People who read in bed, in an armchair or at a desk want light from the side without giving up table space. They need a hard-wired swing-arm wall lamp with a fabric shade. They pull the head to the book, it stays there, and afterwards they fold it back out of the way.

It will be moved several times a day for ten years, indoors and in dry rooms, and its stiffness must be adjustable during that time without rewiring. Wiring stays hidden from wall to head, and no movement may wind it up. A wall switch works the lamp.

The lamp covers a flush outlet box to DIN 49073 (screws 60 mm apart, 68 mm wall opening) in plastered masonry. The box may sit slightly crooked. It takes a 230 V, 9 W, E27 LED bulb, 60 mm across and 108 mm long, in a standard holder with an M10 x 1 inlet. EN 60598-1 applies, with earthing.

This is a mid-priced product in black and white, at 20,000 a year. The maker is a metal-lamp workshop. It can pay for simple press dies, but not for casting or moulding tools of its own, and it assembles by hand.

| Need | Target or limit |
|---|---|
| Reach, wall to far edge of shade | 500 to 650 mm |
| Swing from straight out | at least 75° each way |
| Folded away | within 300 mm of the wall, and 300 mm to either side of the fixing |
| Force at the head to move the extended lamp | 1 to 5 N |
| Droop at full reach, own weight | 2° at most |
| 10 N down at the head | joints stay tight |
| Hand's pull of 40 N at the head | no permanent damage |
| Wall fixing | four times the lamp's weight |
| Wall plate | up to 125 mm across |
| Shade | up to 200 mm across, 190 mm high |
| Mass | up to 1.3 kg |

**Design reasoning**

**Reach against folding**

The two limits on space pull against each other. A single arm that only just reaches 500 mm, on a pivot 54 mm from the wall, sticks out 446 mm sideways when it is swung flat. The limit is 300. A telescopic arm would fold, but its hidden cable would have to change length. I take two level arms with an elbow between them: 220 mm inner and 215 mm outer. With a shade 170 mm across, reach is 54 + 220 + 215 + 85 = 574 mm.

Both axes stand upright, so weight doesn't turn the joints and I need no balance springs, only friction. The outer arm runs 19 mm above the inner one, so the tubes don't meet beside the elbow when it is folded.

The shade sets the stops. At 85° from straight out, with the elbow straight, the head's axis is 54 + 435 cos 85° = 92 mm from the wall, and the shade clears by 7 mm. With the inner arm straight out and the elbow bent 150°, it clears by 3 mm; at 155° it would touch. So the wall pivot turns 170° in all and the elbow 300°. Folding flat is out anyway, because the post would run into the wall pivot. Folded to both stops on one side, the shade's far edge is 249 mm from the wall and the elbow reaches 229 mm sideways.

**The arm tube**

A hand's 40 N acts 425 mm from the face of the wall pivot, which is 17 N m. An 8 x 1 mm tube has a section modulus of 34 mm³ and would see about 500 MPa. Even with the arms shortened to the 500 mm reach it sees 410, above the 355 MPa yield of S355. An 11 x 2 mm tube has 109 mm³ and sees 156 MPa, and its 7 mm bore passes a 4.2 mm flex. The outer arm carries half the moment, but one tube size serves both.

**Joints that stay where they are put, with a cable through them**

A plain bolt through the elbow would block the cable. A hollow screw tightened solid would lose its grip with wear. So each joint face has a hollow spigot, 9.96 mm in a 10 mm reamed bore, and a hollow M8 x 0.75 screw that pulls the barrels together through two nested disc springs. The fine pitch matters: with a 6 mm bore it leaves 0.54 mm of wall under the thread, where a 1 mm pitch would leave 0.39. The screw is driven solid and backed off an eighth of a turn, about 0.1 mm. I estimate 440 N of clamping there, and 350 N after 0.1 mm of wear.

Greased bronze washers lie between the barrel faces, each notched for a stop lug. Barrels 17 mm across would leave 0.6 mm of web at the corners of the notch, too little for a hand's 40 N. At 20 mm they leave 2.1 mm. With a friction coefficient of 0.1, each joint face resists with 440 N x 0.1 x (8.7 + 4.1 mm) = 0.56 N m, at the middle of the washer's rim outside the stop slot and at the spring's inner rim. That is 2.6 N at the head for the elbow. The wall pivot has two such faces and twice the lever, so it feels much the same.

The elbow has one spigot, and its faces must not gape. They stay shut up to about 4.1 N m (440 N at the 9.8 mm rim, less a little). The standard's 10 N gives 2.15, and I estimate 0.75 for the head's own weight: 2.9 in all.

A lug on each fixed barrel runs in a curved slot in the turning one, so the flex can't wind up. The pivot chambers are 11 and 13 mm wide, and the mouths on which the flex turns have a 1.2 mm radius. Screwed caps close the barrel ends. With a cap off, a forked key reaches two flats on the screw head beside the flex.

**Holding on to the wall**

Using only the box screws is tempting. They sit on the centre line, though, and 40 N at 489 mm from the wall is 19.6 N m: over 41 mm to the bracket's lower bend, that pulls each with about 240 N, in a box that was never meant for it. Instead, four screws in wall plugs carry the bracket, 45 mm from its centre and so outside the 68 mm opening. Over 62 mm, each upper one is pulled with about 160 N. The box screws pass through arc slots that allow 12° each way, so the fitter levels the bracket before drilling.

The upper standoff pulls and the lower one pushes, with about 490 N each (18.6 N m over 38 mm). A 1 mm cover can't take that, so a 3 mm steel disc inside it does. The disc stands on two bent-up rests and two spacers, and the 110 mm backplate is only a cover. Two ball nuts hold everything.

**Head and shade**

A turned post joins arm, holder and finial. The bulb's top stands 157 mm above the arm; the shade runs from 25 to 192 mm, hides it, and leaves its top open for warm air. The sides stay about 30 mm from the bulb. The cover is fabric laminated on PVC, bound to two wire rings. Three spokes carry the lower ring from a fitter that the holder's own shade ring clamps.

**How it is made**

Backplate and cup are drawn from 1 mm DC01. Bracket and stiffener are stamped in S355 and zinc plated. Barrels, standoffs, collar and post are turned from S355, because they are welded; bores and threads that weld heat could pull out of shape are finished afterwards. Finial and ball nuts are turned brass, caps headed brass. The pivot screws are headed, rolled, drilled and hardened to class 10.9. No stock disc spring suits an 8 mm screw in a 13 mm chamber, so those are stamped too. Threads, bearings and earth contacts are masked before painting.

Bought in: holder, bulb, shade ring, flex, lever connectors, cord grip, earth tag, studs, spacers, fasteners and binding tape. The flex's earth core bonds the head, and a separate link bonds the stiffener. The unbroken sheath double-insulates the inner arm.

**Assembly**

Weld, ream, tap and coat the arm groups. Grease and close the joints, and set their screws. Pass the standoffs through backplate and stiffener and nut them. Draw the flex through with the barrel ends open, then fit cup, holder, connectors, cord grip, caps and finial. Build the shade separately. On site: bracket, supply wires, lamp, ball nuts, shade, shade ring, bulb.

**Check against the brief**

- Reach: met, 574 mm. Swing: met, 85° each way. Folded: met, 249 mm out and 229 mm sideways.
- Moving force: about 2.6 N by calculation; to be measured, since grease varies.
- Droop: even 10 N at the head tilts the tubes by only about 0.4°. With the mounting I estimate under 1°; to be measured.
- 10 N at the head: met by calculation. The elbow sees 2.9 against 4.1 N m. The wall pivot sees 4.35 N m plus an estimated 1.85 from the lamp's own weight, against 8.2 for its two faces. After 0.1 mm of wear these limits fall to about 3.3 and 6.6 N m, which leaves the wall pivot little to spare, so the screws must be reset by then.
- 40 N at the head: met by my estimate for a pull downward, not yet shown sideways, and to be tested. The tubes hold. The elbow's springs can go flat, as they do whenever the screw is set, and its faces open by up to 0.2 mm. Each joint face carries up to 9.6 N m, so the washer's rim bears at most 9.6 N m / 9.8 mm = 980 N. I suspect that a web of 0.6 mm may yield from about 660 N, which is 22 N at the head with 17 mm barrels. The tilted face won't use all of the 2.1 mm. If only half of the added width bears, that is 1.35 mm, good for about 1,480 N. The screw may be pulled at one side of its head, with 9.6 N m / (9.8 + 5.6 mm) = 620 N. Acting 1.85 mm out from the shank and spread over 6.7 mm, that bends the 1.2 mm thick head with about 700 MPa, and class 10.9 yields at 900. These are rough sums, so a first lamp must be pulled and opened. Sideways against a stop, each lug takes 8.7 N m / 6.3 mm = 1,380 N. I estimate 290 MPa in the lug and 310 at the slot's end: under yield, but with a thin margin. At the wall pivot this counts on both lugs touching together: one alone would take 2,760 N, or about 580 MPa, and yield. How closely the two welded knuckles line up must be worked out before release, and the lugs enlarged if that isn't close enough.
- Wall fixing: not shown yet. With the arms straight out I estimate the centre of gravity 200 mm from the wall, so four times the weight, 47 N, gives 9.4 N m there. That pulls each upper screw with about 76 N. The screws reach only 36 mm into the wall, plaster included, so the plug's grip in the masonry behind it has to be worked out, for the hand's 160 N too. If it falls short, the screws must be longer.
- Wall plate: met, 110 mm. Shade: met, 170 mm across and 167 high.
- Mass: estimated 1.19 kg; to be weighed.
- Wiring: hidden, as it runs inside plate, standoff, barrels, tubes and post. The lamp has no switch of its own, so the wall switch works it.
- Ten years of use, earthing and temperature: to be tested. Stiffness can be reset with the flex in place.
- Price: not costed.

One more weakness remains: with both joints bent toward the wall, the shade can touch it. Stops that prevented this would cost useful travel. It stays open: the buyer must be asked whether the shade may touch or the travel should shrink.

design.py (build123d, millimetres) builds the pieces and their assembly, and ends with product, the parts list, where each made piece names the folder of its shop programs. Its other words: bodies: what moves as one, the first standing still; joins: how the copies of a body hold; joints: a tree, each at 0 in the pose drawn; after: joints that move first; holds_by: the pair that keeps a setting, or hand, or load; stops: copies that meet at the end of a range; cables: drawn only; order: each copy with the way it comes from, and how far; show: about six seconds of the product at work; stands: false if it is held, hung or bolted down; mounted: what a wall, door or bench holds; in_place: wound, tied or threaded where it sits; carries: the load of its use; yearly: how many are made in a year; spec: the ratings, loads, sizes and flows of such a product.

FILE: design.py
"""Swing arm wall lamp: two tube arms on screwed friction swivels, an E27 head and a fabric shade."""
from math import atan2, cos, degrees, radians, sin, sqrt, tan

from build123d import *


INNER_HEADING, OUTER_HEADING = -118, 2
SWING_TRAVEL, ELBOW_TRAVEL = 170, 300  # between the stops

# Arms and head
INNER_L, OUTER_L = 220, 215  # between the upright axes
TUBE_D, TUBE_WALL = 11, 2
COLLAR_D, COLLAR_L, COLLAR_NOSE = 14.5, 10, 2.5
POST_D, POST_L = 15, 29
SOCKET_D, SOCKET_L = TUBE_D + 0.1, 8  # the collar's seat for the outer arm
LAMP_THREAD, FINE_PITCH = 10, 1  # M10 x 1, the standard thread of lamp tube and holder inlets
POST_STUB, RUN_OUT, RELIEF_DEPTH, RELIEF_L = 12, 1.5, 0.75, 2
FINIAL_L, FINIAL_FOOT_D, FINIAL_BALL_D = 19.5, 12.5, 5
FINIAL_TURNS = [(4.8, 2.3, 2), (7.6, 7, 3.5), (0.9, 14.2, 1.2)]  # corners of cove, belly and neck: r, drop, blend
FINIAL_THREAD, FINIAL_STUB, FINIAL_TAP = 6, 8.5, 10  # M6, fitted with thread locker
CUP_D, CUP_FOOT_D, CUP_SLOPE, CUP_BLEND = 48, 27.5, 48, 5
CUP_H, CUP_T, CUP_HOLE = 24, 1, LAMP_THREAD + 0.3  # upper part, wall and hole

# Swivels
BARREL_D, BARREL_PITCH, EDGE = 20, 19, 0.2
BEARING_D, PLAY, FLOOR = 10, 0.04, 5  # reamed through the knuckle's floor; the play comes off the spigot
THRUST_D, THRUST_BORE, THRUST_T = BARREL_D - 2 * EDGE, BEARING_D + 0.2, 0.5
BARREL_L = BARREL_PITCH - THRUST_T
SPIGOT_D, SPIGOT_L = BEARING_D - PLAY, THRUST_T + FLOOR - 0.2  # it ends under the springs
CAP_D, CAP_H, CAP_RIM = 15, 1.5, 0.5
CAP_DOME = ((CAP_D / 2) ** 2 + (CAP_H - CAP_RIM) ** 2) / (2 * (CAP_H - CAP_RIM))
CAP_THREAD, CAP_PLUG, CAP_TAP, CAP_KEY, CAP_SOCKET = 14, 5, 6.5, 4, 2.5  # M14 x 1, for a 4 mm hex key
CHAMBER_D, RECESS_D = CAP_THREAD - FINE_PITCH, 11  # room for the flex to turn each corner
WIRE_D, SIDE_HOLE_D, MOUTH_R = 7, 8, 1.2  # wire passage, and the radius of the edges that the flex turns on
SCREW_D, SCREW_PITCH, SCREW_L, SCREW_BORE = 8, 0.75, 8, 6  # hollow pivot screw, M8 x 0.75
SCREW_HEAD_D, SCREW_HEAD_H, SCREW_FLATS = 12.6, 1.3, 10  # a forked key takes the flats on each side of the flex
SPIGOT_BORE, SPIGOT_TAP = 7.3, 8.5
DISCS, DISC_D, DISC_BORE, DISC_T, DISC_CONE = 2, 12.8, 8.2, 0.4, 0.4  # nested disc springs
DISC_GAP = DISCS * DISC_T + 0.1  # screwed solid, then an eighth of a turn back: 440 N hold the faces shut to 4.1 N m
LUG_R, LUG_W, LUG_H, LUG_ANGLE = 6.3, 2.2, 2.5, 26  # stop lug; angle between the centres of its ends
SLOT_W, SLOT_DEPTH = LUG_W + 0.3, LUG_H - THRUST_T + 0.2  # stop slot
SLOT_EXTRA = LUG_ANGLE - degrees((SLOT_W - LUG_W) / LUG_R)  # a slot spans its joint's travel and this
NOTCH_W, NOTCH_X, NOTCH_CORNER = 5.4, 7.5, 1  # in the thrust washer, for the lug
FLEX_D, CORE_D = 4.2, 1.5  # sheathed luminaire flex, 3 x 0.5 mm2 FEP in PVC

# Wall side: x to the right, y up, z out of the wall
PLATE_D, PLATE_CORNER = 110, 3
PLATE_T, RIM_GAP = 1, 0.5  # the rim stays clear of the wall
STUD_X, STUD_D, STUD_HOLE = 40, 4, 4.5
BALL_D, BALL_Z, BALL_FOOT_D = 10, 5.5, 7
BALL_THREAD_L, BALL_DRILL_D, BALL_DRILL_L = 7.1, 3.3, 8.2  # M4
STANDOFF_L, STANDOFF_D, STANDOFF_TAIL = 30, 12, 12  # length from plate to pivot axis
FLANGE_D, FLANGE_T, TAIL_HOLE = 15, 2, 10.5
BRACKET_L, BRACKET_END, BRACKET_T, BRACKET_CORNER, SUPPLY_HOLE = 96, 48, 2, 5, 44
REST_Y, REST_W, SPACER_L = 45, 36, 18  # the stiffener stands on two bent-up rests and two spacers
BOX_X, BOX_HOLE, BOX_ARC = 30, 3.6, 24  # 60 mm centres of a DIN 49073 outlet box, in arc slots for levelling
PLUG_Y, PLUG_HOLE = 21, 4.8  # four screws in 6 mm wall plugs, outside the box, carry the lamp
STIFFENER_D, STIFFENER_T = 100, 3
REST_H, WEB_Y = BRACKET_T + SPACER_L, REST_Y - 2 * BRACKET_T
PLATE_H = REST_H + STIFFENER_T + PLATE_T
EARTH_X, SMALL_STUD_D = -18, 3
CONNECTOR_R, CONNECTOR_L, CONNECTOR_H, PORT_PITCH = 34, 18.6, 8.3, 5.7
CLIP_X, CLIP_Y, CLIP_REACH, CLIP_BORE, CLIP_T = 22, 25, 8, FLEX_D - 0.2, 1  # seen from the wall, y down
GRIP_STUD = (CLIP_X + CLIP_REACH, CLIP_Y)
LOCK_T, NUT_H, TAG_T, TAG_L = 0.9, 5, 0.6, 12

# Holder, bulb and shade
HOLDER_H, HOLDER_FLANGE_Z, HOLDER_FLANGE_D, TERMINAL_Z = 57, 32, 46, 16
INLET_D, INLET_H = 16, 10  # the holder's metal inlet
SKIRT_D, SKIRT_PITCH, SHADE_RING_H = 40, 2.5, 10  # shade ring thread of an E27 holder
E27_D, E27_PITCH, E27_L, CONTACT_Z = 26.4, 3.63, 22, 33  # E27 screw cap to IEC 60061
BULB_D, BULB_L = 60, 108  # A60
SHADE_BOTTOM_D, SHADE_TOP_D, SHADE_H = 170, 102, 167
SHADE_Z = 25  # bottom rim above the outer arm
RING_WIRE, TAPE_T, TAPE_LEG = 3, 0.3, 2.5  # the binding reaches so far past the middle of its ring
COVER_T, WRAP = 0.5, 285  # fabric with its PVC backing; the binding goes so many degrees round its ring
LAP, LAP_STEP, LAP_SHORT, LAP_SINK = 15, 8, 2, COVER_T + 0.1  # glued seam and its step in degrees; it ends short of the rings
FITTER_D, FITTER_HOLE, FITTER_T = 62, SKIRT_D + 1, 2
SPOKES, SPOKE_WIRE, SPOKE_START, SPOKE_SLOPE, SPOKE_BEND = 3, 4, 24.5, 45, 6

COLLAR_END = POST_D / 2 + COLLAR_L  # from the post's axis
SOCKET_X = COLLAR_END - SOCKET_L
MOUNT_Z = PLATE_D / 2  # middle of the backplate; the wall is y = 0
HOLDER_Z = POST_L / 2 + CUP_T + LOCK_T
FITTER_Z = HOLDER_Z + HOLDER_FLANGE_Z
HEM_R = RING_WIRE / 2 + TAPE_T
BOTTOM_RING = Vector(SHADE_BOTTOM_D / 2 - HEM_R, HEM_R)  # middle of the wire: radius, height
TOP_RING = Vector(SHADE_TOP_D / 2 - HEM_R, SHADE_H - HEM_R)
SLANT = (TOP_RING - BOTTOM_RING).normalized()
OUTWARD = SLANT.rotate(Axis.Z, -90)
SPOKE_PLACES = [Rot(0, 0, (k + 0.5) * 360 / SPOKES) for k in range(SPOKES)]
SPOKE_DROP = FITTER_Z - SPOKE_WIRE / 2 - SHADE_Z - BOTTOM_RING.Y
SPOKE_KNEE = BOTTOM_RING.X - SPOKE_DROP / tan(radians(SPOKE_SLOPE))
SPOKE_LEG = SPOKE_DROP / sin(radians(SPOKE_SLOPE)) - RING_WIRE / 2
UP = (Align.CENTER, Align.CENTER, Align.MIN)
DOWN = (Align.CENTER, Align.CENTER, Align.MAX)
FLIP = Rot(180, 0, 0)
SIDES = (-1, 1)


def ring(outer, inner, height):
    with BuildPart() as part:
        with BuildSketch():
            Circle(outer / 2)
            Circle(inner / 2, mode=Mode.SUBTRACT)
        extrude(amount=height)
    return part.part


def arc_slot(radius, angle, width, middle=0):
    SlotArc(CenterArc((0, 0), radius, middle - angle / 2, angle, mode=Mode.PRIVATE), width)


def pan(outline, blend):
    """Solid of revolution whose corners between the first and the last two points are blended."""
    with BuildPart() as part:
        with BuildSketch(Plane.XZ) as section:
            Polygon(*outline, align=None)
            fillet([section.vertices().sort_by_distance((*p, 0))[0] for p in outline[1:-2]], blend)
        revolve(axis=Axis.Z)
    return part.part


def plate_form(inset=0, rim=RIM_GAP):
    r, top = PLATE_D / 2 - inset, PLATE_H - inset
    return pan([(0, top), (r, top), (r, rim), (0, rim)], PLATE_CORNER - inset)


def cup_form(inset=0, rim=CUP_H):
    r, foot = CUP_D / 2 - inset, CUP_FOOT_D / 2 - inset * tan(radians(CUP_SLOPE / 2))
    knee = inset + (r - foot) * tan(radians(CUP_SLOPE))
    return pan([(0, inset), (foot, inset), (r, knee), (r, rim), (0, rim)], CUP_BLEND - inset)


def make_backplate():  # left bare inside where the earthed stiffener is clamped on
    with BuildPart() as part:
        add(plate_form())
        add(plate_form(PLATE_T), mode=Mode.SUBTRACT)
        with GridLocations(0, 2 * BARREL_PITCH, 1, 2):  # for the standoffs
            Hole(TAIL_HOLE / 2)
        with GridLocations(2 * STUD_X, 0, 2, 1):
            Hole(STUD_HOLE / 2)
    return part.part


def make_bracket():
    with BuildPart() as part:
        with BuildSketch() as web:
            Polygon((0, -WEB_Y), (REST_W / 2, -WEB_Y), (BRACKET_L / 2, -BRACKET_END / 2), (BRACKET_L / 2, BRACKET_END / 2),
                    (REST_W / 2, WEB_Y), (0, WEB_Y), align=None)
            fillet(web.vertices().group_by(Axis.X)[-1], BRACKET_CORNER)
            mirror(about=Plane.YZ)
        extrude(amount=BRACKET_T)
        with BuildSketch(Plane.YZ), Locations((0, REST_H)):
            RectangleRounded(2 * REST_Y, 2 * REST_H, 2 * BRACKET_T)
            RectangleRounded(2 * (REST_Y - BRACKET_T), 2 * SPACER_L, BRACKET_T, mode=Mode.SUBTRACT)
            Rectangle(2 * REST_Y, REST_H, align=(Align.CENTER, Align.MIN), mode=Mode.SUBTRACT)
        extrude(amount=REST_W / 2, both=True)
        fillet(part.edges().filter_by(Axis.Y).group_by(Axis.Z)[-1], BRACKET_CORNER)
        with BuildSketch():
            Circle(SUPPLY_HOLE / 2)
            with PolarLocations(0, 2):
                arc_slot(BOX_X, BOX_ARC, BOX_HOLE)
            with GridLocations(2 * STUD_X, 2 * PLUG_Y, 2, 2):
                Circle(PLUG_HOLE / 2)
            with GridLocations(2 * STUD_X, 0, 2, 1):
                Circle(STUD_D / 2)
        extrude(amount=BRACKET_T, mode=Mode.SUBTRACT)
    return part.part


def make_stiffener():
    with BuildPart() as part:
        Cylinder(STIFFENER_D / 2, STIFFENER_T, align=UP)
        with GridLocations(0, 2 * BARREL_PITCH, 1, 2):
            Hole(TAIL_HOLE / 2)
        with GridLocations(2 * STUD_X, 0, 2, 1):
            Hole(STUD_HOLE / 2)
        with Locations((EARTH_X, 0)):
            Hole(STUD_D / 2)
        with Locations(GRIP_STUD):
            Hole(SMALL_STUD_D / 2)
    return part.part


def make_ball_nut():
    with BuildPart() as part:
        with Locations((0, 0, BALL_Z)):
            Sphere(BALL_D / 2)
        split(bisect_by=Plane.XY)
        Cylinder(BALL_FOOT_D / 2, BALL_Z, align=UP)
        Cylinder(STUD_D / 2, BALL_THREAD_L, align=UP, mode=Mode.SUBTRACT)
        Cylinder(BALL_DRILL_D / 2, BALL_DRILL_L, align=UP, mode=Mode.SUBTRACT)
    return part.part


def threaded_tail(d, length):
    """Below a shoulder at z = 0. The thread runs out short of it, which leaves a pilot for the sheet that is clamped there."""
    with BuildPart() as part:
        Cylinder(d / 2, length, align=DOWN)
        chamfer(part.edges().sort_by(Axis.Z)[0], RELIEF_DEPTH)
    return part.part


def make_standoff():
    with BuildPart() as part:
        Cylinder(STANDOFF_D / 2, STANDOFF_L, align=UP)
        Cylinder(FLANGE_D / 2, FLANGE_T, align=UP)
        add(threaded_tail(LAMP_THREAD, STANDOFF_TAIL))
        Hole(WIRE_D / 2)
        with Locations((0, 0, STANDOFF_L)):  # coped to the knuckle
            Cylinder(BARREL_D / 2, BARREL_D, rotation=(90, 0, 0), mode=Mode.SUBTRACT)
    return part.part


def side_hole():
    """Drilled from +x as far as the axis, with the drill's point."""
    r = SIDE_HOLE_D / 2
    with BuildPart() as part:
        with BuildSketch():
            Polygon((BARREL_D, 0), (BARREL_D, r), (0, r), (-0.6 * r, 0), align=None)
        revolve(axis=Axis.X)
    return part.part


def barrel(capped=True):
    """Stands on its joint face, with the wire hole toward +x; a cap closes the chamber on top."""
    with BuildPart() as part:
        Cylinder(BARREL_D / 2, BARREL_L, align=UP)
        chamfer(part.edges().filter_by(GeomType.CIRCLE), EDGE)
        if capped:
            with Locations((0, 0, BARREL_L)):
                Hole(CHAMBER_D / 2, BARREL_L - FLOOR)
                Hole(CAP_THREAD / 2, CAP_TAP)
    return part.part


def rims(part, d, *heights):
    """The circular edges of that diameter at those heights."""
    circles = part.edges().filter_by(GeomType.CIRCLE)
    return [e for e in circles if abs(2 * e.radius - d) < 0.01 and any(abs(e.arc_center.Z - z) < 0.01 for z in heights)]


def swivel(faces, travel):
    """A barrel with a tapped spigot and a stop slot on each joint face."""
    with BuildPart() as part:
        add(barrel(capped=len(faces) == 1))
        with Locations(faces):
            Cylinder(SPIGOT_D / 2, SPIGOT_L, align=DOWN)
        Hole(SPIGOT_BORE / 2)
        with Locations((0, 0, BARREL_L / 2)):
            Cylinder(RECESS_D / 2, BARREL_L - 2 * FLOOR, mode=Mode.SUBTRACT)
        fillet(rims(part, SPIGOT_BORE, FLOOR, BARREL_L - FLOOR), MOUTH_R)
        with Locations([face * Pos(0, 0, -SPIGOT_L) for face in faces]):
            Cylinder(SCREW_D / 2, SPIGOT_TAP, align=UP, mode=Mode.SUBTRACT)
        with BuildSketch(*faces):
            arc_slot(LUG_R, travel + SLOT_EXTRA, SLOT_W, middle=180)
        extrude(amount=SLOT_DEPTH, mode=Mode.SUBTRACT)
        with Locations((0, 0, BARREL_L / 2)):
            add(side_hole(), mode=Mode.SUBTRACT)
    return part.part


WALL_FACES = [Location(), Pos(0, 0, BARREL_L) * FLIP]


def make_wall_swivel():
    return swivel(WALL_FACES, SWING_TRAVEL)


def make_elbow_swivel():
    return swivel([Location()], ELBOW_TRAVEL)


def make_knuckle():
    with BuildPart() as part:
        add(barrel())
        Hole(BEARING_D / 2)
        with BuildSketch():
            arc_slot(LUG_R, LUG_ANGLE, LUG_W)
        extrude(amount=-LUG_H)
        with Locations((0, 0, BARREL_L / 2)):
            add(side_hole(), mode=Mode.SUBTRACT)
    return part.part


def make_thrust_washer():  # greased, and keyed by the stop lug
    with BuildPart() as part:
        add(ring(THRUST_D, THRUST_BORE, THRUST_T))
        with BuildSketch():
            RectangleRounded(NOTCH_X, NOTCH_W, NOTCH_CORNER, align=(Align.MIN, Align.CENTER))
        extrude(amount=THRUST_T, mode=Mode.SUBTRACT)
    return part.part


def make_disc_spring():  # greased; the pair is drawn free, 0.15 into the knuckle's floor and into the screw's head
    inner, outer = DISC_BORE / 2, DISC_D / 2
    with BuildPart() as part:
        with BuildSketch(Plane.XZ):
            Polygon((outer, 0), (outer, DISC_T), (inner, DISC_CONE + DISC_T), (inner, DISC_CONE), align=None)
        revolve(axis=Axis.Z)
    return part.part


def rolled_d(d, pitch):
    """A shank before its thread is rolled."""
    return round(d - 0.65 * pitch, 2)


def rolled_shank(d, pitch, length):
    """Below a head at z = 0, threaded to one pitch short of it."""
    with BuildPart() as part:
        Cylinder(rolled_d(d, pitch) / 2, pitch, align=DOWN)
        with Locations((0, 0, -pitch)):
            Cylinder(d / 2, length - pitch, align=DOWN)
    return part.part


def make_pivot_screw():  # sets the friction, and takes up wear; fitted with medium thread locker
    with BuildPart() as part:
        Cylinder(SCREW_HEAD_D / 2, SCREW_HEAD_H, align=UP)
        Box(SCREW_HEAD_D, SCREW_FLATS, SCREW_HEAD_H, align=UP, mode=Mode.INTERSECT)
        add(rolled_shank(SCREW_D, SCREW_PITCH, SCREW_L))
        Hole(SCREW_BORE / 2)
        fillet(rims(part, SCREW_BORE, SCREW_HEAD_H), MOUTH_R)
        chamfer(rims(part, SCREW_BORE, -SCREW_L), EDGE)
    return part.part


def make_cap():
    r = CAP_D / 2
    with BuildPart() as part:
        with BuildSketch(Plane.XZ):
            with BuildLine():
                Polyline((0, CAP_H), (0, 0), (r, 0), (r, CAP_RIM))
                RadiusArc((0, CAP_H), (r, CAP_RIM), CAP_DOME)
            make_face()
        revolve(axis=Axis.Z)
        add(rolled_shank(CAP_THREAD, FINE_PITCH, CAP_PLUG))
        with BuildSketch(Plane.XY.offset(CAP_H)):
            RegularPolygon(CAP_KEY / 2, 6, major_radius=False)
        extrude(amount=-CAP_SOCKET, mode=Mode.SUBTRACT)
    return part.part


def arm(length, coped_at):
    """Tube along x, coped to the barrels that stand at coped_at."""
    with BuildPart() as part:
        add(ring(TUBE_D, TUBE_D - 2 * TUBE_WALL, length), rotation=(0, 90, 0))
        with Locations([(x, 0) for x in coped_at]):
            Hole(BARREL_D / 2)
    return part.part


def make_inner_arm():
    return arm(INNER_L, [0, INNER_L])


def make_outer_arm():
    return arm(OUTER_L - SOCKET_X, [0])


def make_collar():
    """Along z from the post's axis; its bevelled nose is coped to the post."""
    with BuildPart() as part:
        with Locations((0, 0, COLLAR_END)):
            Cylinder(COLLAR_D / 2, COLLAR_L + COLLAR_NOSE, align=DOWN)
        chamfer(part.edges().sort_by(Axis.Z)[0], COLLAR_NOSE)
        chamfer(part.edges().sort_by(Axis.Z)[-1], EDGE)
        with Locations((0, 0, COLLAR_END)):
            Hole(SOCKET_D / 2, SOCKET_L)
            Hole(WIRE_D / 2)
        Cylinder(POST_D / 2, POST_L, rotation=(0, 90, 0), mode=Mode.SUBTRACT)
    return part.part


def make_post():
    with BuildPart() as part:
        Cylinder(POST_D / 2, POST_L)
        chamfer(part.edges().sort_by(Axis.Z)[0], EDGE)
        with Locations(FLIP * Pos(0, 0, -POST_L / 2)):  # for the holder's inlet
            add(threaded_tail(LAMP_THREAD, POST_STUB))
        Hole(FINIAL_THREAD / 2)  # tapped for the finial at its lower end
        with Locations((0, 0, FINIAL_TAP - POST_L / 2)):
            Cylinder(WIRE_D / 2, POST_L + POST_STUB, align=UP, mode=Mode.SUBTRACT)
        add(side_hole(), rotation=(0, 0, 180), mode=Mode.SUBTRACT)
    return part.part


def make_finial():
    """Tip toward +z."""
    foot, ball = FINIAL_FOOT_D / 2, FINIAL_BALL_D / 2
    waist = Vector(0, FINIAL_L - ball) + Vector(ball, 0).rotate(Axis.Z, -45)
    with BuildPart() as part:
        with BuildSketch(Plane.XZ) as section:
            with BuildLine():
                Polyline((0, FINIAL_L), (0, 0), (foot, 0), (foot, 0.5), *[t[:2] for t in FINIAL_TURNS], waist)
                RadiusArc((0, FINIAL_L), waist, ball)
            make_face()
            for r, z, blend in FINIAL_TURNS:
                fillet(section.vertices().sort_by_distance((r, z, 0))[0], blend)
        revolve(axis=Axis.Z)
        add(threaded_tail(FINIAL_THREAD, FINIAL_STUB))
        with Locations((0, 0, -RELIEF_L)):  # a relief lets it screw home
            add(ring(FINIAL_THREAD, FINIAL_THREAD - 2 * RELIEF_DEPTH, RELIEF_L), mode=Mode.SUBTRACT)
    return part.part


def make_cup():  # its seat is left bare, and a star washer earths it to the holder's inlet
    with BuildPart() as part:
        add(cup_form())
        add(cup_form(CUP_T), mode=Mode.SUBTRACT)
        Hole(CUP_HOLE / 2)
    return part.part


def shade_ring(middle):  # butt welded
    with BuildPart() as part:
        Torus(middle.X, RING_WIRE / 2)
    return part.part


def make_bottom_ring():
    return shade_ring(BOTTOM_RING)


def make_top_ring():
    return shade_ring(TOP_RING)


def make_spoke():
    slope = radians(SPOKE_SLOPE)
    end = (SPOKE_KNEE + SPOKE_LEG * cos(slope), -SPOKE_LEG * sin(slope))
    with BuildPart() as part:
        with BuildLine(Plane.XZ):
            FilletPolyline((SPOKE_START, 0), (SPOKE_KNEE, 0), end, radius=SPOKE_BEND)
        with BuildSketch(Plane.YZ.offset(SPOKE_START)):
            Circle(SPOKE_WIRE / 2)
        sweep()
    return part.part


def make_fitter():
    return ring(FITTER_D, FITTER_HOLE, FITTER_T)


def shade_line(offset, beyond=0):
    """Ends of the shade's slant side, offset from the middles of the two rings."""
    return BOTTOM_RING + OUTWARD * offset - SLANT * beyond, TOP_RING + OUTWARD * offset + SLANT * beyond


COVER_SHORT = sqrt((RING_WIRE / 2) ** 2 - (RING_WIRE / 2 - COVER_T) ** 2)  # its edges butt against the rings


def cover_section(angle, short, sink=0):
    outside = RING_WIRE / 2 - sink
    with BuildSketch(Plane.XZ.rotated((0, 0, angle))) as section:
        Polygon(*shade_line(outside, -short), *shade_line(outside - COVER_T, -short)[::-1], align=None)
    return section.sketch

def make_cover():
    """A flat sector of fabric-faced sheet, rolled to a cone. Its end steps in, and is glued under its beginning."""
    lap = cover_section(0, LAP_SHORT, LAP_SINK)
    with BuildPart() as part:
        revolve(cover_section(0, COVER_SHORT), Axis.Z, 360 - LAP_STEP)
        loft([cover_section(-LAP_STEP, LAP_SHORT), lap])
        revolve(lap, Axis.Z, LAP)
    return part.part

def make_binding(middle, way):
    """Bias tape, glued on the cover's edge and tucked round the ring, upward (1) or downward (-1)."""
    lean = degrees(atan2(OUTWARD.Y, OUTWARD.X))
    with BuildPart() as part:
        with BuildSketch(Plane.XZ):
            with BuildLine():
                inside, outside = [CenterArc(middle, r, lean, way * WRAP) for r in (RING_WIRE / 2, HEM_R)]
                leg = SLANT * -way * TAPE_LEG
                Polyline(inside @ 0, inside @ 0 + leg, outside @ 0 + leg, outside @ 0)
                Line(inside @ 1, outside @ 1)
            make_face()
        revolve(axis=Axis.Z)
        if way < 0:  # snipped for the spokes
            with Locations([place * Pos(middle.X, 0, middle.Y) * Rot(0, SPOKE_SLOPE - 90, 0) for place in SPOKE_PLACES]):
                Box(RING_WIRE, SPOKE_WIRE + 1, HEM_R + 0.1, align=UP, mode=Mode.SUBTRACT)
    return part.part


# Bought parts: their outsides
def make_holder():
    inlet, skirt, flange = INLET_D / 2, SKIRT_D / 2, HOLDER_FLANGE_D / 2
    with BuildPart() as part:
        with BuildSketch(Plane.XZ):
            Polygon((inlet, 2), (inlet + 2, 2), (skirt - 1, 14), (skirt - 1, HOLDER_FLANGE_Z - 2), (flange, HOLDER_FLANGE_Z - 2),
                    (flange, HOLDER_FLANGE_Z), (skirt, HOLDER_FLANGE_Z), (skirt, HOLDER_H), (skirt - 3, HOLDER_H),
                    (skirt - 3, HOLDER_H - 5), (E27_D / 2, HOLDER_H - 5), (E27_D / 2, CONTACT_Z), (0, CONTACT_Z),
                    (0, TERMINAL_Z), (skirt - 4, TERMINAL_Z), (inlet, INLET_H), align=None)
        revolve(axis=Axis.Z)
    return part.part


def make_shade_nut():
    with BuildPart() as part:
        Cylinder(27, 2, align=UP)
        Cylinder(23, SHADE_RING_H, align=UP)
        Hole(SKIRT_D / 2)
    return part.part


def make_bulb():
    r = BULB_D / 2
    shoulder = Vector(0, BULB_L - r) + Vector(r, 0).rotate(Axis.Z, -25)
    with BuildPart() as part:
        with BuildSketch(Plane.XZ):
            with BuildLine():
                Polyline((0, BULB_L), (0, 0), (5, 0), (E27_D / 2, 5), (E27_D / 2, E27_L + 3), (15, E27_L + 8), shoulder)
                RadiusArc((0, BULB_L), shoulder, r)
            make_face()
        revolve(axis=Axis.Z)
    return part.part


def make_connector():
    """Three ports toward -x, each with a clamp of its own."""
    with BuildPart() as part:
        Box(CONNECTOR_L, CONNECTOR_L, CONNECTOR_H)
        with Locations(Plane.ZY.offset(CONNECTOR_L / 2)), GridLocations(0, PORT_PITCH, 1, 3):
            Hole(2, 3)
    return part.part


def make_ring_tag():
    with BuildPart() as part:
        with BuildSketch():
            Circle(4)
            Rectangle(3.5, TAG_L, align=(Align.CENTER, Align.MIN))
            Circle(STUD_D / 2 + 0.15, mode=Mode.SUBTRACT)
        extrude(amount=TAG_T)
        with Locations((0, TAG_L - 2, 0)):
            Box(3.5, 4, 3, align=UP)
    return part.part


def make_cord_grip():
    """A P-clip: its loop lies along y, its tab toward +x."""
    r = CLIP_BORE / 2
    with BuildPart() as part:
        with BuildSketch(Plane.XZ):
            Rectangle(CLIP_REACH + 4, 2 * CLIP_T, align=Align.MIN)
            with Locations((0, r + CLIP_T)):
                Circle(r + CLIP_T)
                Circle(r, mode=Mode.SUBTRACT)
        extrude(amount=4.5, both=True)
        with Locations((CLIP_REACH, 0)):
            Hole(SMALL_STUD_D / 2 + 0.1)
    return part.part


def make_nut(d, across, height):
    with BuildPart() as part:
        with BuildSketch():
            RegularPolygon(across / 2, 6, major_radius=False)
            Circle(d / 2, mode=Mode.SUBTRACT)
        extrude(amount=height)
    return part.part


def make_stud(d, length):
    with BuildPart() as part:
        Cylinder(d / 2, length, align=UP)
    return part.part


def make_pan_screw(d, length):
    with BuildPart() as part:
        Cylinder(0.95 * d, 0.83 * d, align=UP)
        fillet(part.edges().sort_by(Axis.Z)[-1], d / 3)
        Cylinder(d / 2, length, align=DOWN)
    return part.part


# Places
WALL = Pos(0, 0, MOUNT_Z) * Rot(90, 0, 0)
INSIDE = WALL * Pos(0, 0, PLATE_H - PLATE_T) * FLIP  # on the backplate's inner face, z toward the wall, y down
BACK = INSIDE * Pos(0, 0, STIFFENER_T)
CONNECTORS = {pole: BACK * Rot(0, 0, 90 * pole - 135) * Pos(CONNECTOR_R, 0, CONNECTOR_H / 2) for pole in (-1, 0, 1)}  # earth, neutral, live
PIVOT = Pos(0, -PLATE_H - STANDOFF_L, MOUNT_Z)
INNER = PIVOT * Rot(0, 0, INNER_HEADING)
ELBOW = INNER * Pos(INNER_L, 0, 0)
OUTER = Pos(ELBOW.position) * Pos(0, 0, BARREL_PITCH) * Rot(0, 0, OUTER_HEADING)
HEAD = OUTER * Pos(OUTER_L, 0, 0)
SHADE = HEAD * Pos(0, 0, SHADE_Z) * Rot(0, 0, 90)  # its seam at the back
FACE = Pos(0, 0, BARREL_L / 2 + THRUST_T)
KNUCKLES = [PIVOT * Rot(0, 0, 90) * FLIP * FACE, PIVOT * Rot(0, 0, 90) * FACE,
            ELBOW * Pos(0, 0, BARREL_PITCH) * Rot(0, 0, 180) * FLIP * FACE]  # lower, upper, elbow
WALL_SWIVEL, ELBOW_SWIVEL = INNER * Pos(0, 0, -BARREL_L / 2), OUTER * Pos(0, 0, -BARREL_L / 2)
DISC_Z = FLOOR + (DISC_GAP - DISCS * DISC_T - DISC_CONE) / 2

if __name__ == "__main__":
    lock_washer = ring(18, 10.5, LOCK_T)
    assembly = Compound(children=[
        WALL * make_backplate(),  # Backplate-1
        WALL * make_bracket(),  # Bracket-1
        *[WALL * Pos(s * BOX_X, 0, BRACKET_T) * make_pan_screw(3.2, 25) for s in SIDES],  # Box screw
        *[WALL * Pos(s * STUD_X, t * PLUG_Y, BRACKET_T) * make_pan_screw(4.2, 38) for s in SIDES for t in SIDES],  # Wall screw
        *[WALL * Pos(s * STUD_X, 0, 0) * make_stud(STUD_D, 30) for s in SIDES],  # Mounting stud
        *[WALL * Pos(s * STUD_X, 0, BRACKET_T) * make_nut(STUD_D, 7, SPACER_L) for s in SIDES],  # Spacer
        *[WALL * Pos(s * STUD_X, 0, PLATE_H) * make_ball_nut() for s in SIDES],  # Ball nut
        INSIDE * make_stiffener(),  # Stiffener-1
        *[WALL * Pos(0, s * BARREL_PITCH, PLATE_H) * make_standoff() for s in SIDES],  # Standoff
        *[BACK * Pos(0, -s * BARREL_PITCH, 0) * lock_washer for s in SIDES],  # Lock washer
        *[BACK * Pos(0, -s * BARREL_PITCH, LOCK_T) * make_nut(LAMP_THREAD, 16, NUT_H) for s in SIDES],  # Standoff nut
        INSIDE * Pos(EARTH_X, 0, 0) * make_stud(STUD_D, 10),  # Earth stud-1
        BACK * Pos(EARTH_X, 0, 0) * Rot(0, 0, -90) * make_ring_tag(),  # Earth tag-1
        BACK * Pos(EARTH_X, 0, TAG_T) * ring(8, 4.3, 0.5),  # Earth lock washer-1
        BACK * Pos(EARTH_X, 0, TAG_T + 0.5) * make_nut(STUD_D, 7, 3.2),  # Earth nut-1
        *[place * make_connector() for place in CONNECTORS.values()],  # Wire connector
        INSIDE * Pos(*GRIP_STUD, 0) * make_stud(SMALL_STUD_D, 10),  # Grip stud-1
        BACK * Pos(CLIP_X, CLIP_Y, 0) * make_cord_grip(),  # Cord grip-1
        BACK * Pos(*GRIP_STUD, 2 * CLIP_T) * make_nut(SMALL_STUD_D, 5.5, 4),  # Lock nut-1
        *[k * make_knuckle() for k in KNUCKLES],  # Knuckle
        *[k * Pos(0, 0, -THRUST_T) * make_thrust_washer() for k in KNUCKLES],  # Thrust washer
        *[k * Pos(0, 0, DISC_Z + n * DISC_T) * make_disc_spring() for n in range(DISCS) for k in KNUCKLES],  # Disc spring
        *[k * Pos(0, 0, FLOOR + DISC_GAP) * make_pivot_screw() for k in KNUCKLES],  # Pivot screw
        *[k * Pos(0, 0, BARREL_L) * make_cap() for k in (*KNUCKLES, ELBOW_SWIVEL)],  # Cap
        WALL_SWIVEL * make_wall_swivel(),  # Wall swivel-1
        INNER * make_inner_arm(),  # Inner arm-1
        ELBOW_SWIVEL * make_elbow_swivel(),  # Elbow swivel-1
        OUTER * make_outer_arm(),  # Outer arm-1
        HEAD * Rot(0, -90, 0) * make_collar(),  # Collar-1
        HEAD * make_post(),  # Post-1
        HEAD * FLIP * Pos(0, 0, POST_L / 2) * make_finial(),  # Finial-1
        HEAD * Pos(0, 0, POST_L / 2) * make_cup(),  # Socket cup-1
        HEAD * Pos(0, 0, HOLDER_Z - LOCK_T) * lock_washer,  # Lock washer-3
        HEAD * Pos(0, 0, HOLDER_Z) * ring(INLET_D, LAMP_THREAD, INLET_H),  # Holder inlet-1
        HEAD * Pos(0, 0, HOLDER_Z) * make_holder(),  # Lamp holder-1
        HEAD * Pos(0, 0, FITTER_Z + FITTER_T) * make_shade_nut(),  # Shade nut-1
        HEAD * Pos(0, 0, HOLDER_Z + CONTACT_Z) * make_bulb(),  # Bulb-1
        HEAD * Pos(0, 0, FITTER_Z) * make_fitter(),  # Fitter-1
        *[SHADE * place * Pos(0, 0, FITTER_Z - SHADE_Z - SPOKE_WIRE / 2) * make_spoke() for place in SPOKE_PLACES],  # Spoke
        SHADE * Pos(0, 0, BOTTOM_RING.Y) * make_bottom_ring(),  # Bottom ring-1
        SHADE * Pos(0, 0, TOP_RING.Y) * make_top_ring(),  # Top ring-1
        SHADE * make_cover(),  # Shade cover-1
        SHADE * make_binding(BOTTOM_RING, -1),  # Bottom binding-1
        SHADE * make_binding(TOP_RING, 1),  # Top binding-1
    ])


def at(place, x=0, y=0, z=0):
    return tuple((place * Pos(x, y, z)).position)


def way(place, x=0, y=0, z=0):
    return tuple(Vector(at(place, x, y, z)) - place.position)


def via(body, place, point, direction):
    return [body, at(place, *point), way(place, *direction)]


def thread(male, d, pitch, start, end):
    return {"male": male, "d": d, "pitch": pitch, "from": [0, 0, start], "to": [0, 0, end]}


def through_arms(o=0):
    """The flex from the cord grip to the end of the post, o off its middle. It lies slack, on the outside of each corner."""
    x, z, loop, wide = (1, 0, 0), (0, 0, 1), CLIP_BORE / 2 + CLIP_T, 1.2
    return [via("frame", BACK, (CLIP_X + o, CLIP_Y - 5, loop), (0, 1, 0)), via("frame", BACK, (CLIP_X + o, CLIP_Y + 5, loop), (0, 1, 0)),
            via("frame", BACK, (CLIP_X / 2, CLIP_Y + 12 + o, 8), (-1, 0, 0.5)),
            via("frame", BACK, (1 - o, BARREL_PITCH + 7, SPACER_L - 3.5), (0, -1, 0)),
            via("frame", INSIDE, (-o, BARREL_PITCH, STANDOFF_TAIL - PLATE_T), (0, 0, -1)),
            via("frame", PIVOT, (o, 7, -wide - BARREL_PITCH), (0, -1, 0)),
            via("inner", INNER, (0, o, 5 - BARREL_PITCH), z), via("inner", INNER, (0, o, -6), z),
            via("inner", INNER, (7, o, wide), x), via("inner", ELBOW, (-7, o, -wide), x),
            via("outer", OUTER, (0, o, 5 - BARREL_PITCH), z), via("outer", OUTER, (0, o, -6), z),
            via("outer", OUTER, (7, o, wide), x), via("outer", HEAD, (-6, o, -wide), x),
            via("outer", HEAD, (wide, o, 6), z), via("outer", HEAD, (0, o, POST_L / 2 + POST_STUB), z)]


def port(pole, number, direction):
    """Port -1, 0 or 1 of a pole's connector, passed inward (1) or outward (-1)."""
    return via("frame", CONNECTORS[pole], (3 - CONNECTOR_L / 2, number * PORT_PITCH, 0), (direction, 0, 0))


def lamp_lead(pole):
    """One core of the flex, from its connector through the cord grip and the arms to its terminal in the holder."""
    return [port(pole, 1, -1), via("frame", BACK, (9, 2 * pole, 4), (1, 0.5, 0)),
            *through_arms(1.1 * pole), via("outer", HEAD, *TERMINALS[pole])]


def supply_lead(pole):
    """House wiring, from the outlet box through the bracket's opening to its connector."""
    return [*[via("frame", CONNECTORS[pole], (5 - CONNECTOR_R, 0, z), (0, 0, -1)) for z in (30, REST_H - CONNECTOR_H / 2)], port(pole, 0, 1)]


def put(name, direction=None, travel=30):
    return {"put": [name]} if direction is None else {"put": [name], "from": direction, "travel": travel}


def close_swivel(k, side):
    return [put(name, side) for name in (f"Disc spring-{k}", f"Disc spring-{k + 3}", f"Pivot screw-{k}")]


def made(folder, material, finish, **more):
    return {"folder": folder, "material": material, "finish": finish, **more}


BLACK, GLOSS, WHITE = "#1b1b1d paint", "#101012 gloss paint", "white paint"
STEEL, SHEET, BRASS, BRONZE = "structural steel S355", "steel DC01", "brass C360", "phosphor bronze"
HOLDER = "E27 lamp holder 250 V 4 A, threaded skirt, metal M10x1 inlet with earth terminal"  # and locking screw
CORES = {-1: "green-yellow plastic", 0: "blue plastic", 1: "brown plastic"}  # earth, neutral, live
TERMINALS = {-1: ((0, 6.5, HOLDER_Z + INLET_H), (0, 0, -1)), 0: ((10, 0, HOLDER_Z + TERMINAL_Z), (0, 0, 1)),
             1: ((0, 0, HOLDER_Z + TERMINAL_Z), (0, 0, 1))}
ABOVE, BELOW, ROOM, BEHIND = [0, 0, 1], [0, 0, -1], [0, -1, 0], [0, 1, 0]
SWING_OUT, ELBOW_STRAIGHT = -90 - INNER_HEADING, INNER_HEADING - OUTER_HEADING
SWING_RANGE = [SWING_OUT + s * SWING_TRAVEL / 2 for s in SIDES]
ELBOW_RANGE = [ELBOW_STRAIGHT + s * ELBOW_TRAVEL / 2 for s in SIDES]
CAP_SEAT = thread(False, CAP_THREAD, FINE_PITCH, BARREL_L, BARREL_L - CAP_TAP)
SCREW_SEATS = [thread(False, SCREW_D, SCREW_PITCH, end, end + s * SPIGOT_TAP) for end, s in ((-SPIGOT_L, 1), (BARREL_L + SPIGOT_L, -1))]
WALL_SCREWS = ["Box screw-1", "Box screw-2", *[f"Wall screw-{k}" for k in (1, 2, 3, 4)]]

product = {
    "name": "Swing arm wall lamp",
    "yearly": 20000,
    "pieces": {
        "Backplate": made("backplate", SHEET, BLACK),
        "Bracket": made("bracket", STEEL, "zinc steel"),
        "Stiffener": made("stiffener", STEEL, "zinc steel"),
        "Ball nut": made("ball_nut", BRASS, GLOSS, threads=[thread(False, STUD_D, 0.7, 0, BALL_THREAD_L)]),
        "Standoff": made("standoff", STEEL, BLACK, threads=[thread(True, LAMP_THREAD, FINE_PITCH, -RUN_OUT, -STANDOFF_TAIL)]),
        "Knuckle": made("knuckle", STEEL, BLACK, threads=[CAP_SEAT]),
        "Wall swivel": made("wall_swivel", STEEL, BLACK, threads=SCREW_SEATS),
        "Elbow swivel": made("elbow_swivel", STEEL, BLACK, threads=[SCREW_SEATS[0], CAP_SEAT]),
        "Thrust washer": made("thrust_washer", BRONZE, "bronze"),
        "Disc spring": made("disc_spring", "spring steel", "blackened steel", flexible=True),
        "Pivot screw": made("pivot_screw", "bolt steel 23MnB4", "blackened steel",
                            threads=[thread(True, SCREW_D, SCREW_PITCH, -SCREW_PITCH, -SCREW_L)]),
        "Cap": made("cap", "brass C260", BLACK, threads=[thread(True, CAP_THREAD, FINE_PITCH, -FINE_PITCH, -CAP_PLUG)]),
        "Inner arm": made("inner_arm", STEEL, BLACK),
        "Outer arm": made("outer_arm", STEEL, BLACK),
        "Collar": made("collar", STEEL, BLACK),
        "Post": made("post", STEEL, BLACK, threads=[thread(True, LAMP_THREAD, FINE_PITCH, POST_L / 2 + RUN_OUT, POST_L / 2 + POST_STUB),
                                                    thread(False, FINIAL_THREAD, FINE_PITCH, -POST_L / 2, FINIAL_TAP - POST_L / 2)]),
        "Finial": made("finial", BRASS, GLOSS, threads=[thread(True, FINIAL_THREAD, FINE_PITCH, -RELIEF_L, -FINIAL_STUB)]),
        "Socket cup": made("socket_cup", SHEET, BLACK),
        "Fitter": made("fitter", SHEET, WHITE),
        "Spoke": made("spoke", STEEL, WHITE),
        "Bottom ring": made("bottom_ring", STEEL, WHITE),
        "Top ring": made("top_ring", STEEL, WHITE),
        # For LED bulbs only. The stock is shade fabric laminated on PVC
        "Shade cover": made("shade_cover", "PVC", "#f6f0e0 fabric", inside="translucent white plastic", flexible=True),
        **{name: {"bought": "self-adhesive bias binding tape 10 mm, cut to length", "material": "fabric", "finish": "white fabric"}
           for name in ("Bottom binding", "Top binding")},
        "Box screw": {"bought": "TAPPING 3.2x25"},
        "Wall screw": {"bought": "TAPPING 4.2x38"},
        "Mounting stud": {"bought": "STUD M4x30"},  # STUD: a self-clinching stud, whose head lies flush in the sheet
        "Earth stud": {"bought": "STUD M4x10"},
        "Grip stud": {"bought": "STUD M3x10"},
        "Earth nut": {"bought": "ISO4032 M4"},
        "Lock nut": {"bought": "ISO10511 M3"},
        "Standoff nut": {"bought": "ISO4035 M10x1"},
        "Spacer": {"bought": "hexagon spacer M4 x 18, tapped through", "material": "steel", "finish": "zinc steel",
                   "threads": [thread(False, STUD_D, 0.7, 0, SPACER_L)]},
        "Lock washer": {"bought": "serrated star washer DIN 6798 M10", "material": "spring steel", "finish": "zinc steel"},
        "Earth lock washer": {"bought": "serrated star washer DIN 6798 M4", "material": "spring steel", "finish": "zinc steel"},
        "Earth tag": {"bought": "crimp ring terminal M4", "material": "copper", "finish": "tin"},
        "Wire connector": {"bought": "3-way lever wire connector 450 V 32 A, 0.14 to 4 mm2, touch-proof",
                           "material": "PC V0", "finish": "grey plastic", "grams": 3},
        "Cord grip": {"bought": "P-clip cable clamp 4 mm", "material": "PA6", "finish": "black plastic"},
        "Holder inlet": {"bought": HOLDER, "material": "brass", "finish": "brass", "threads": [thread(False, LAMP_THREAD, FINE_PITCH, 0, INLET_H)]},
        "Lamp holder": {"bought": HOLDER, "material": "PBT-GF30 V0", "finish": "black plastic", "grams": 26,
                        "threads": [thread(False, E27_D, E27_PITCH, HOLDER_H - 5, CONTACT_Z),
                                    thread(True, SKIRT_D, SKIRT_PITCH, HOLDER_FLANGE_Z, HOLDER_H)]},
        "Shade nut": {"bought": "E27 shade ring 40 x 2.5", "material": "PBT-GF30 V0", "finish": "black plastic", "grams": 6,
                      "threads": [thread(False, SKIRT_D, SKIRT_PITCH, 0, SHADE_RING_H)]},
        "Bulb": {"bought": "LED bulb A60 E27 230 V 9 W, warm white", "material": "PC", "finish": "opal white", "grams": 35,
                 "threads": [thread(True, E27_D, E27_PITCH, E27_L, 5)]},
    },
    "bodies": {
        "frame": ["Backplate-1"],
        "inner": ["Wall swivel-1", "Pivot screw-1", "Pivot screw-2", "Inner arm-1", "Knuckle-3", "Thrust washer-3", "Disc spring-3",
                  "Disc spring-6", "Cap-3"],
        "outer": ["Elbow swivel-1", "Pivot screw-3", "Cap-4", "Outer arm-1", "Collar-1", "Post-1", "Finial-1",
                  "Socket cup-1", "Lock washer-3", "Holder inlet-1", "Lamp holder-1", "Shade nut-1", "Bulb-1", "Fitter-1", "Spoke-1", "Spoke-2", "Spoke-3",
                  "Bottom ring-1", "Top ring-1", "Shade cover-1", "Bottom binding-1", "Top binding-1"],
    },
    "joins": [
        *[[f"Standoff-{k}", f"Knuckle-{k}", "weld"] for k in (1, 2)],  # TIG fillets all round, as on the arms; beads not drawn
        ["Inner arm-1", "Wall swivel-1", "weld"], ["Inner arm-1", "Knuckle-3", "weld"], ["Outer arm-1", "Elbow swivel-1", "weld"],
        ["Collar-1", "Post-1", "weld"], ["Outer arm-1", "Collar-1", "weld"],
        *[[f"Mounting stud-{k}", "Bracket-1", "press"] for k in (1, 2)],  # clinched
        *[[name, "Stiffener-1", "press"] for name in ("Earth stud-1", "Grip stud-1")],
        # Resistance welds; each ring's butt weld to itself isn't listed
        *[[f"Spoke-{k + 1}", other, "weld"] for k in range(SPOKES) for other in ("Fitter-1", "Bottom ring-1")],
        *[[f"{end} binding-1", other, "glue"] for end in ("Bottom", "Top") for other in (f"{end} ring-1", "Shade cover-1")],
    ],
    # From stop to stop. With the other joint in its middle, the shade stays clear of the wall
    "joints": [
        {"name": "swing", "type": "hinge", "on": "frame", "moves": "inner", "at": at(PIVOT), "axis": ABOVE, "range": SWING_RANGE,
         "after": {"elbow": ELBOW_STRAIGHT}, "holds_by": ["Disc spring-4", "Pivot screw-1"]},
        {"name": "elbow", "type": "hinge", "on": "inner", "moves": "outer", "at": at(ELBOW), "axis": ABOVE, "range": ELBOW_RANGE,
         "after": {"swing": SWING_OUT}, "holds_by": ["Disc spring-6", "Pivot screw-3"]},
    ],  # holds_by names one pair a joint: the thrust washers rub too, and the wall pivot has two screws
    # A lug bears 8.7 N m, which is 40 N at the head; at the wall pivot both lugs stop each way
    "stops": [*[{"joint": "swing", "at": end, "between": ["Wall swivel-1", f"Knuckle-{k}"]} for k in (1, 2) for end in SWING_RANGE],
              *[{"joint": "elbow", "at": end, "between": ["Elbow swivel-1", "Knuckle-3"]} for end in ELBOW_RANGE]],

    "cables": [
        *[{"d": d, "finish": colour, "through": lead(pole)} for pole, colour in CORES.items() for d, lead in ((CORE_D, lamp_lead), (3, supply_lead))],
        # The sheath round the three cores, unbroken from backplate to holder: the inner arm is double insulated, and needs no earth
        {"d": FLEX_D, "finish": "clear PVC sheath", "through": through_arms()},
        # Earth link to the stiffener, in a clamp of its own; the head is earthed by its core of the flex
        {"d": CORE_D, "finish": CORES[-1], "through": [port(-1, -1, -1), via("frame", BACK, (EARTH_X + TAG_L, 0, 1.5), (-1, 0, 0))]},
    ],

    # Welded groups are reamed, tapped and coated first; the flex is drawn in before grip, holder, caps and finial
    "order": [
        *[{"group": f"mount {k}", "steps": [put(f"Knuckle-{k}"), put(f"Standoff-{k}", BEHIND), put(f"Thrust washer-{k}", side)]}
          for k, side in ((1, ABOVE), (2, BELOW))],
        {"group": "outer arm", "steps": [
            put("Post-1"), *[put(name, way(OUTER, x=-1)) for name in ("Collar-1", "Outer arm-1", "Elbow swivel-1")]]},
        {"group": "arms", "steps": [
            put("Inner arm-1"), put("Wall swivel-1", way(INNER, x=-1)), put("Knuckle-3", way(INNER, x=1)),
            put("Thrust washer-3", ABOVE), put("@outer arm", ABOVE), *close_swivel(3, BELOW),
            put("@mount 1", BELOW), *close_swivel(1, BELOW), put("@mount 2", ABOVE), *close_swivel(2, ABOVE)]},
        {"group": "stiffener", "steps": [
            put("Stiffener-1"), *[put(name, ROOM) for name in ("Earth stud-1", "Grip stud-1")]]},
        {"group": "lamp", "steps": [
            put("@arms"), put("Backplate-1", BEHIND), put("@stiffener", BEHIND),
            *[put(name, BEHIND) for name in ("Lock washer-1", "Lock washer-2", "Standoff nut-1", "Standoff nut-2",
                                             "Earth tag-1", "Earth lock washer-1", "Earth nut-1", "Cord grip-1", "Lock nut-1",
                                             "Wire connector-1", "Wire connector-2", "Wire connector-3")],
            *[put(name, ABOVE, 40) for name in ("Socket cup-1", "Lock washer-3")],
            {"put": ["Holder inlet-1", "Lamp holder-1"], "from": ABOVE, "travel": 40},  # its cap first, its wired body after
            *[put(name, ABOVE) for name in ("Cap-2", "Cap-4")], *[put(name, BELOW) for name in ("Cap-1", "Cap-3", "Finial-1")]]},
        {"group": "shade", "steps": [
            put("Bottom ring-1"), *[put(f"Spoke-{k + 1}", ABOVE) for k in range(SPOKES)], put("Fitter-1", ABOVE),
            *[put(name, ABOVE, 200) for name in ("Shade cover-1", "Top ring-1")],
            *[{"put": [name], "in_place": "wound"} for name in ("Bottom binding-1", "Top binding-1")]]},
        put("Bracket-1"), put("Mounting stud-1", BEHIND, 40), put("Mounting stud-2", BEHIND, 40),
        *[put(name, ROOM, 40) for name in ("Spacer-1", "Spacer-2", *WALL_SCREWS, "@lamp", "Ball nut-1", "Ball nut-2")],
        put("@shade", ABOVE, 80), put("Shade nut-1", ABOVE, 180), put("Bulb-1", ABOVE, 180),
    ],
    "show": [
        {"light": True, "seconds": 0.8},
        {"move": {"swing": SWING_OUT, "elbow": ELBOW_STRAIGHT}, "seconds": 1.6},
        {"move": {"swing": SWING_OUT + 65, "elbow": ELBOW_STRAIGHT - 110}, "seconds": 1.6},
        {"move": {"swing": 0, "elbow": 0}, "seconds": 2.2},
    ],
    "stands": False,
    "mounted": ["Bracket-1", *WALL_SCREWS],
    "carries": [{"on": ["Post-1"], "newtons": 10}],  # EN 60598-1: at the free end of a light-duty bracket
    "spec": {"volts": 230, "watts": 9, "ip": 20, "mates": [["Bracket-1", "holes 60"], ["Post-1", "M10x1"]],
             "loads": [{"on": "Wall swivel-1", "newtons": 47, "way": BELOW},  # four times the lamp's weight
                       {"on": "Post-1", "newtons": 40, "way": BELOW}]},  # a hand's pull
}
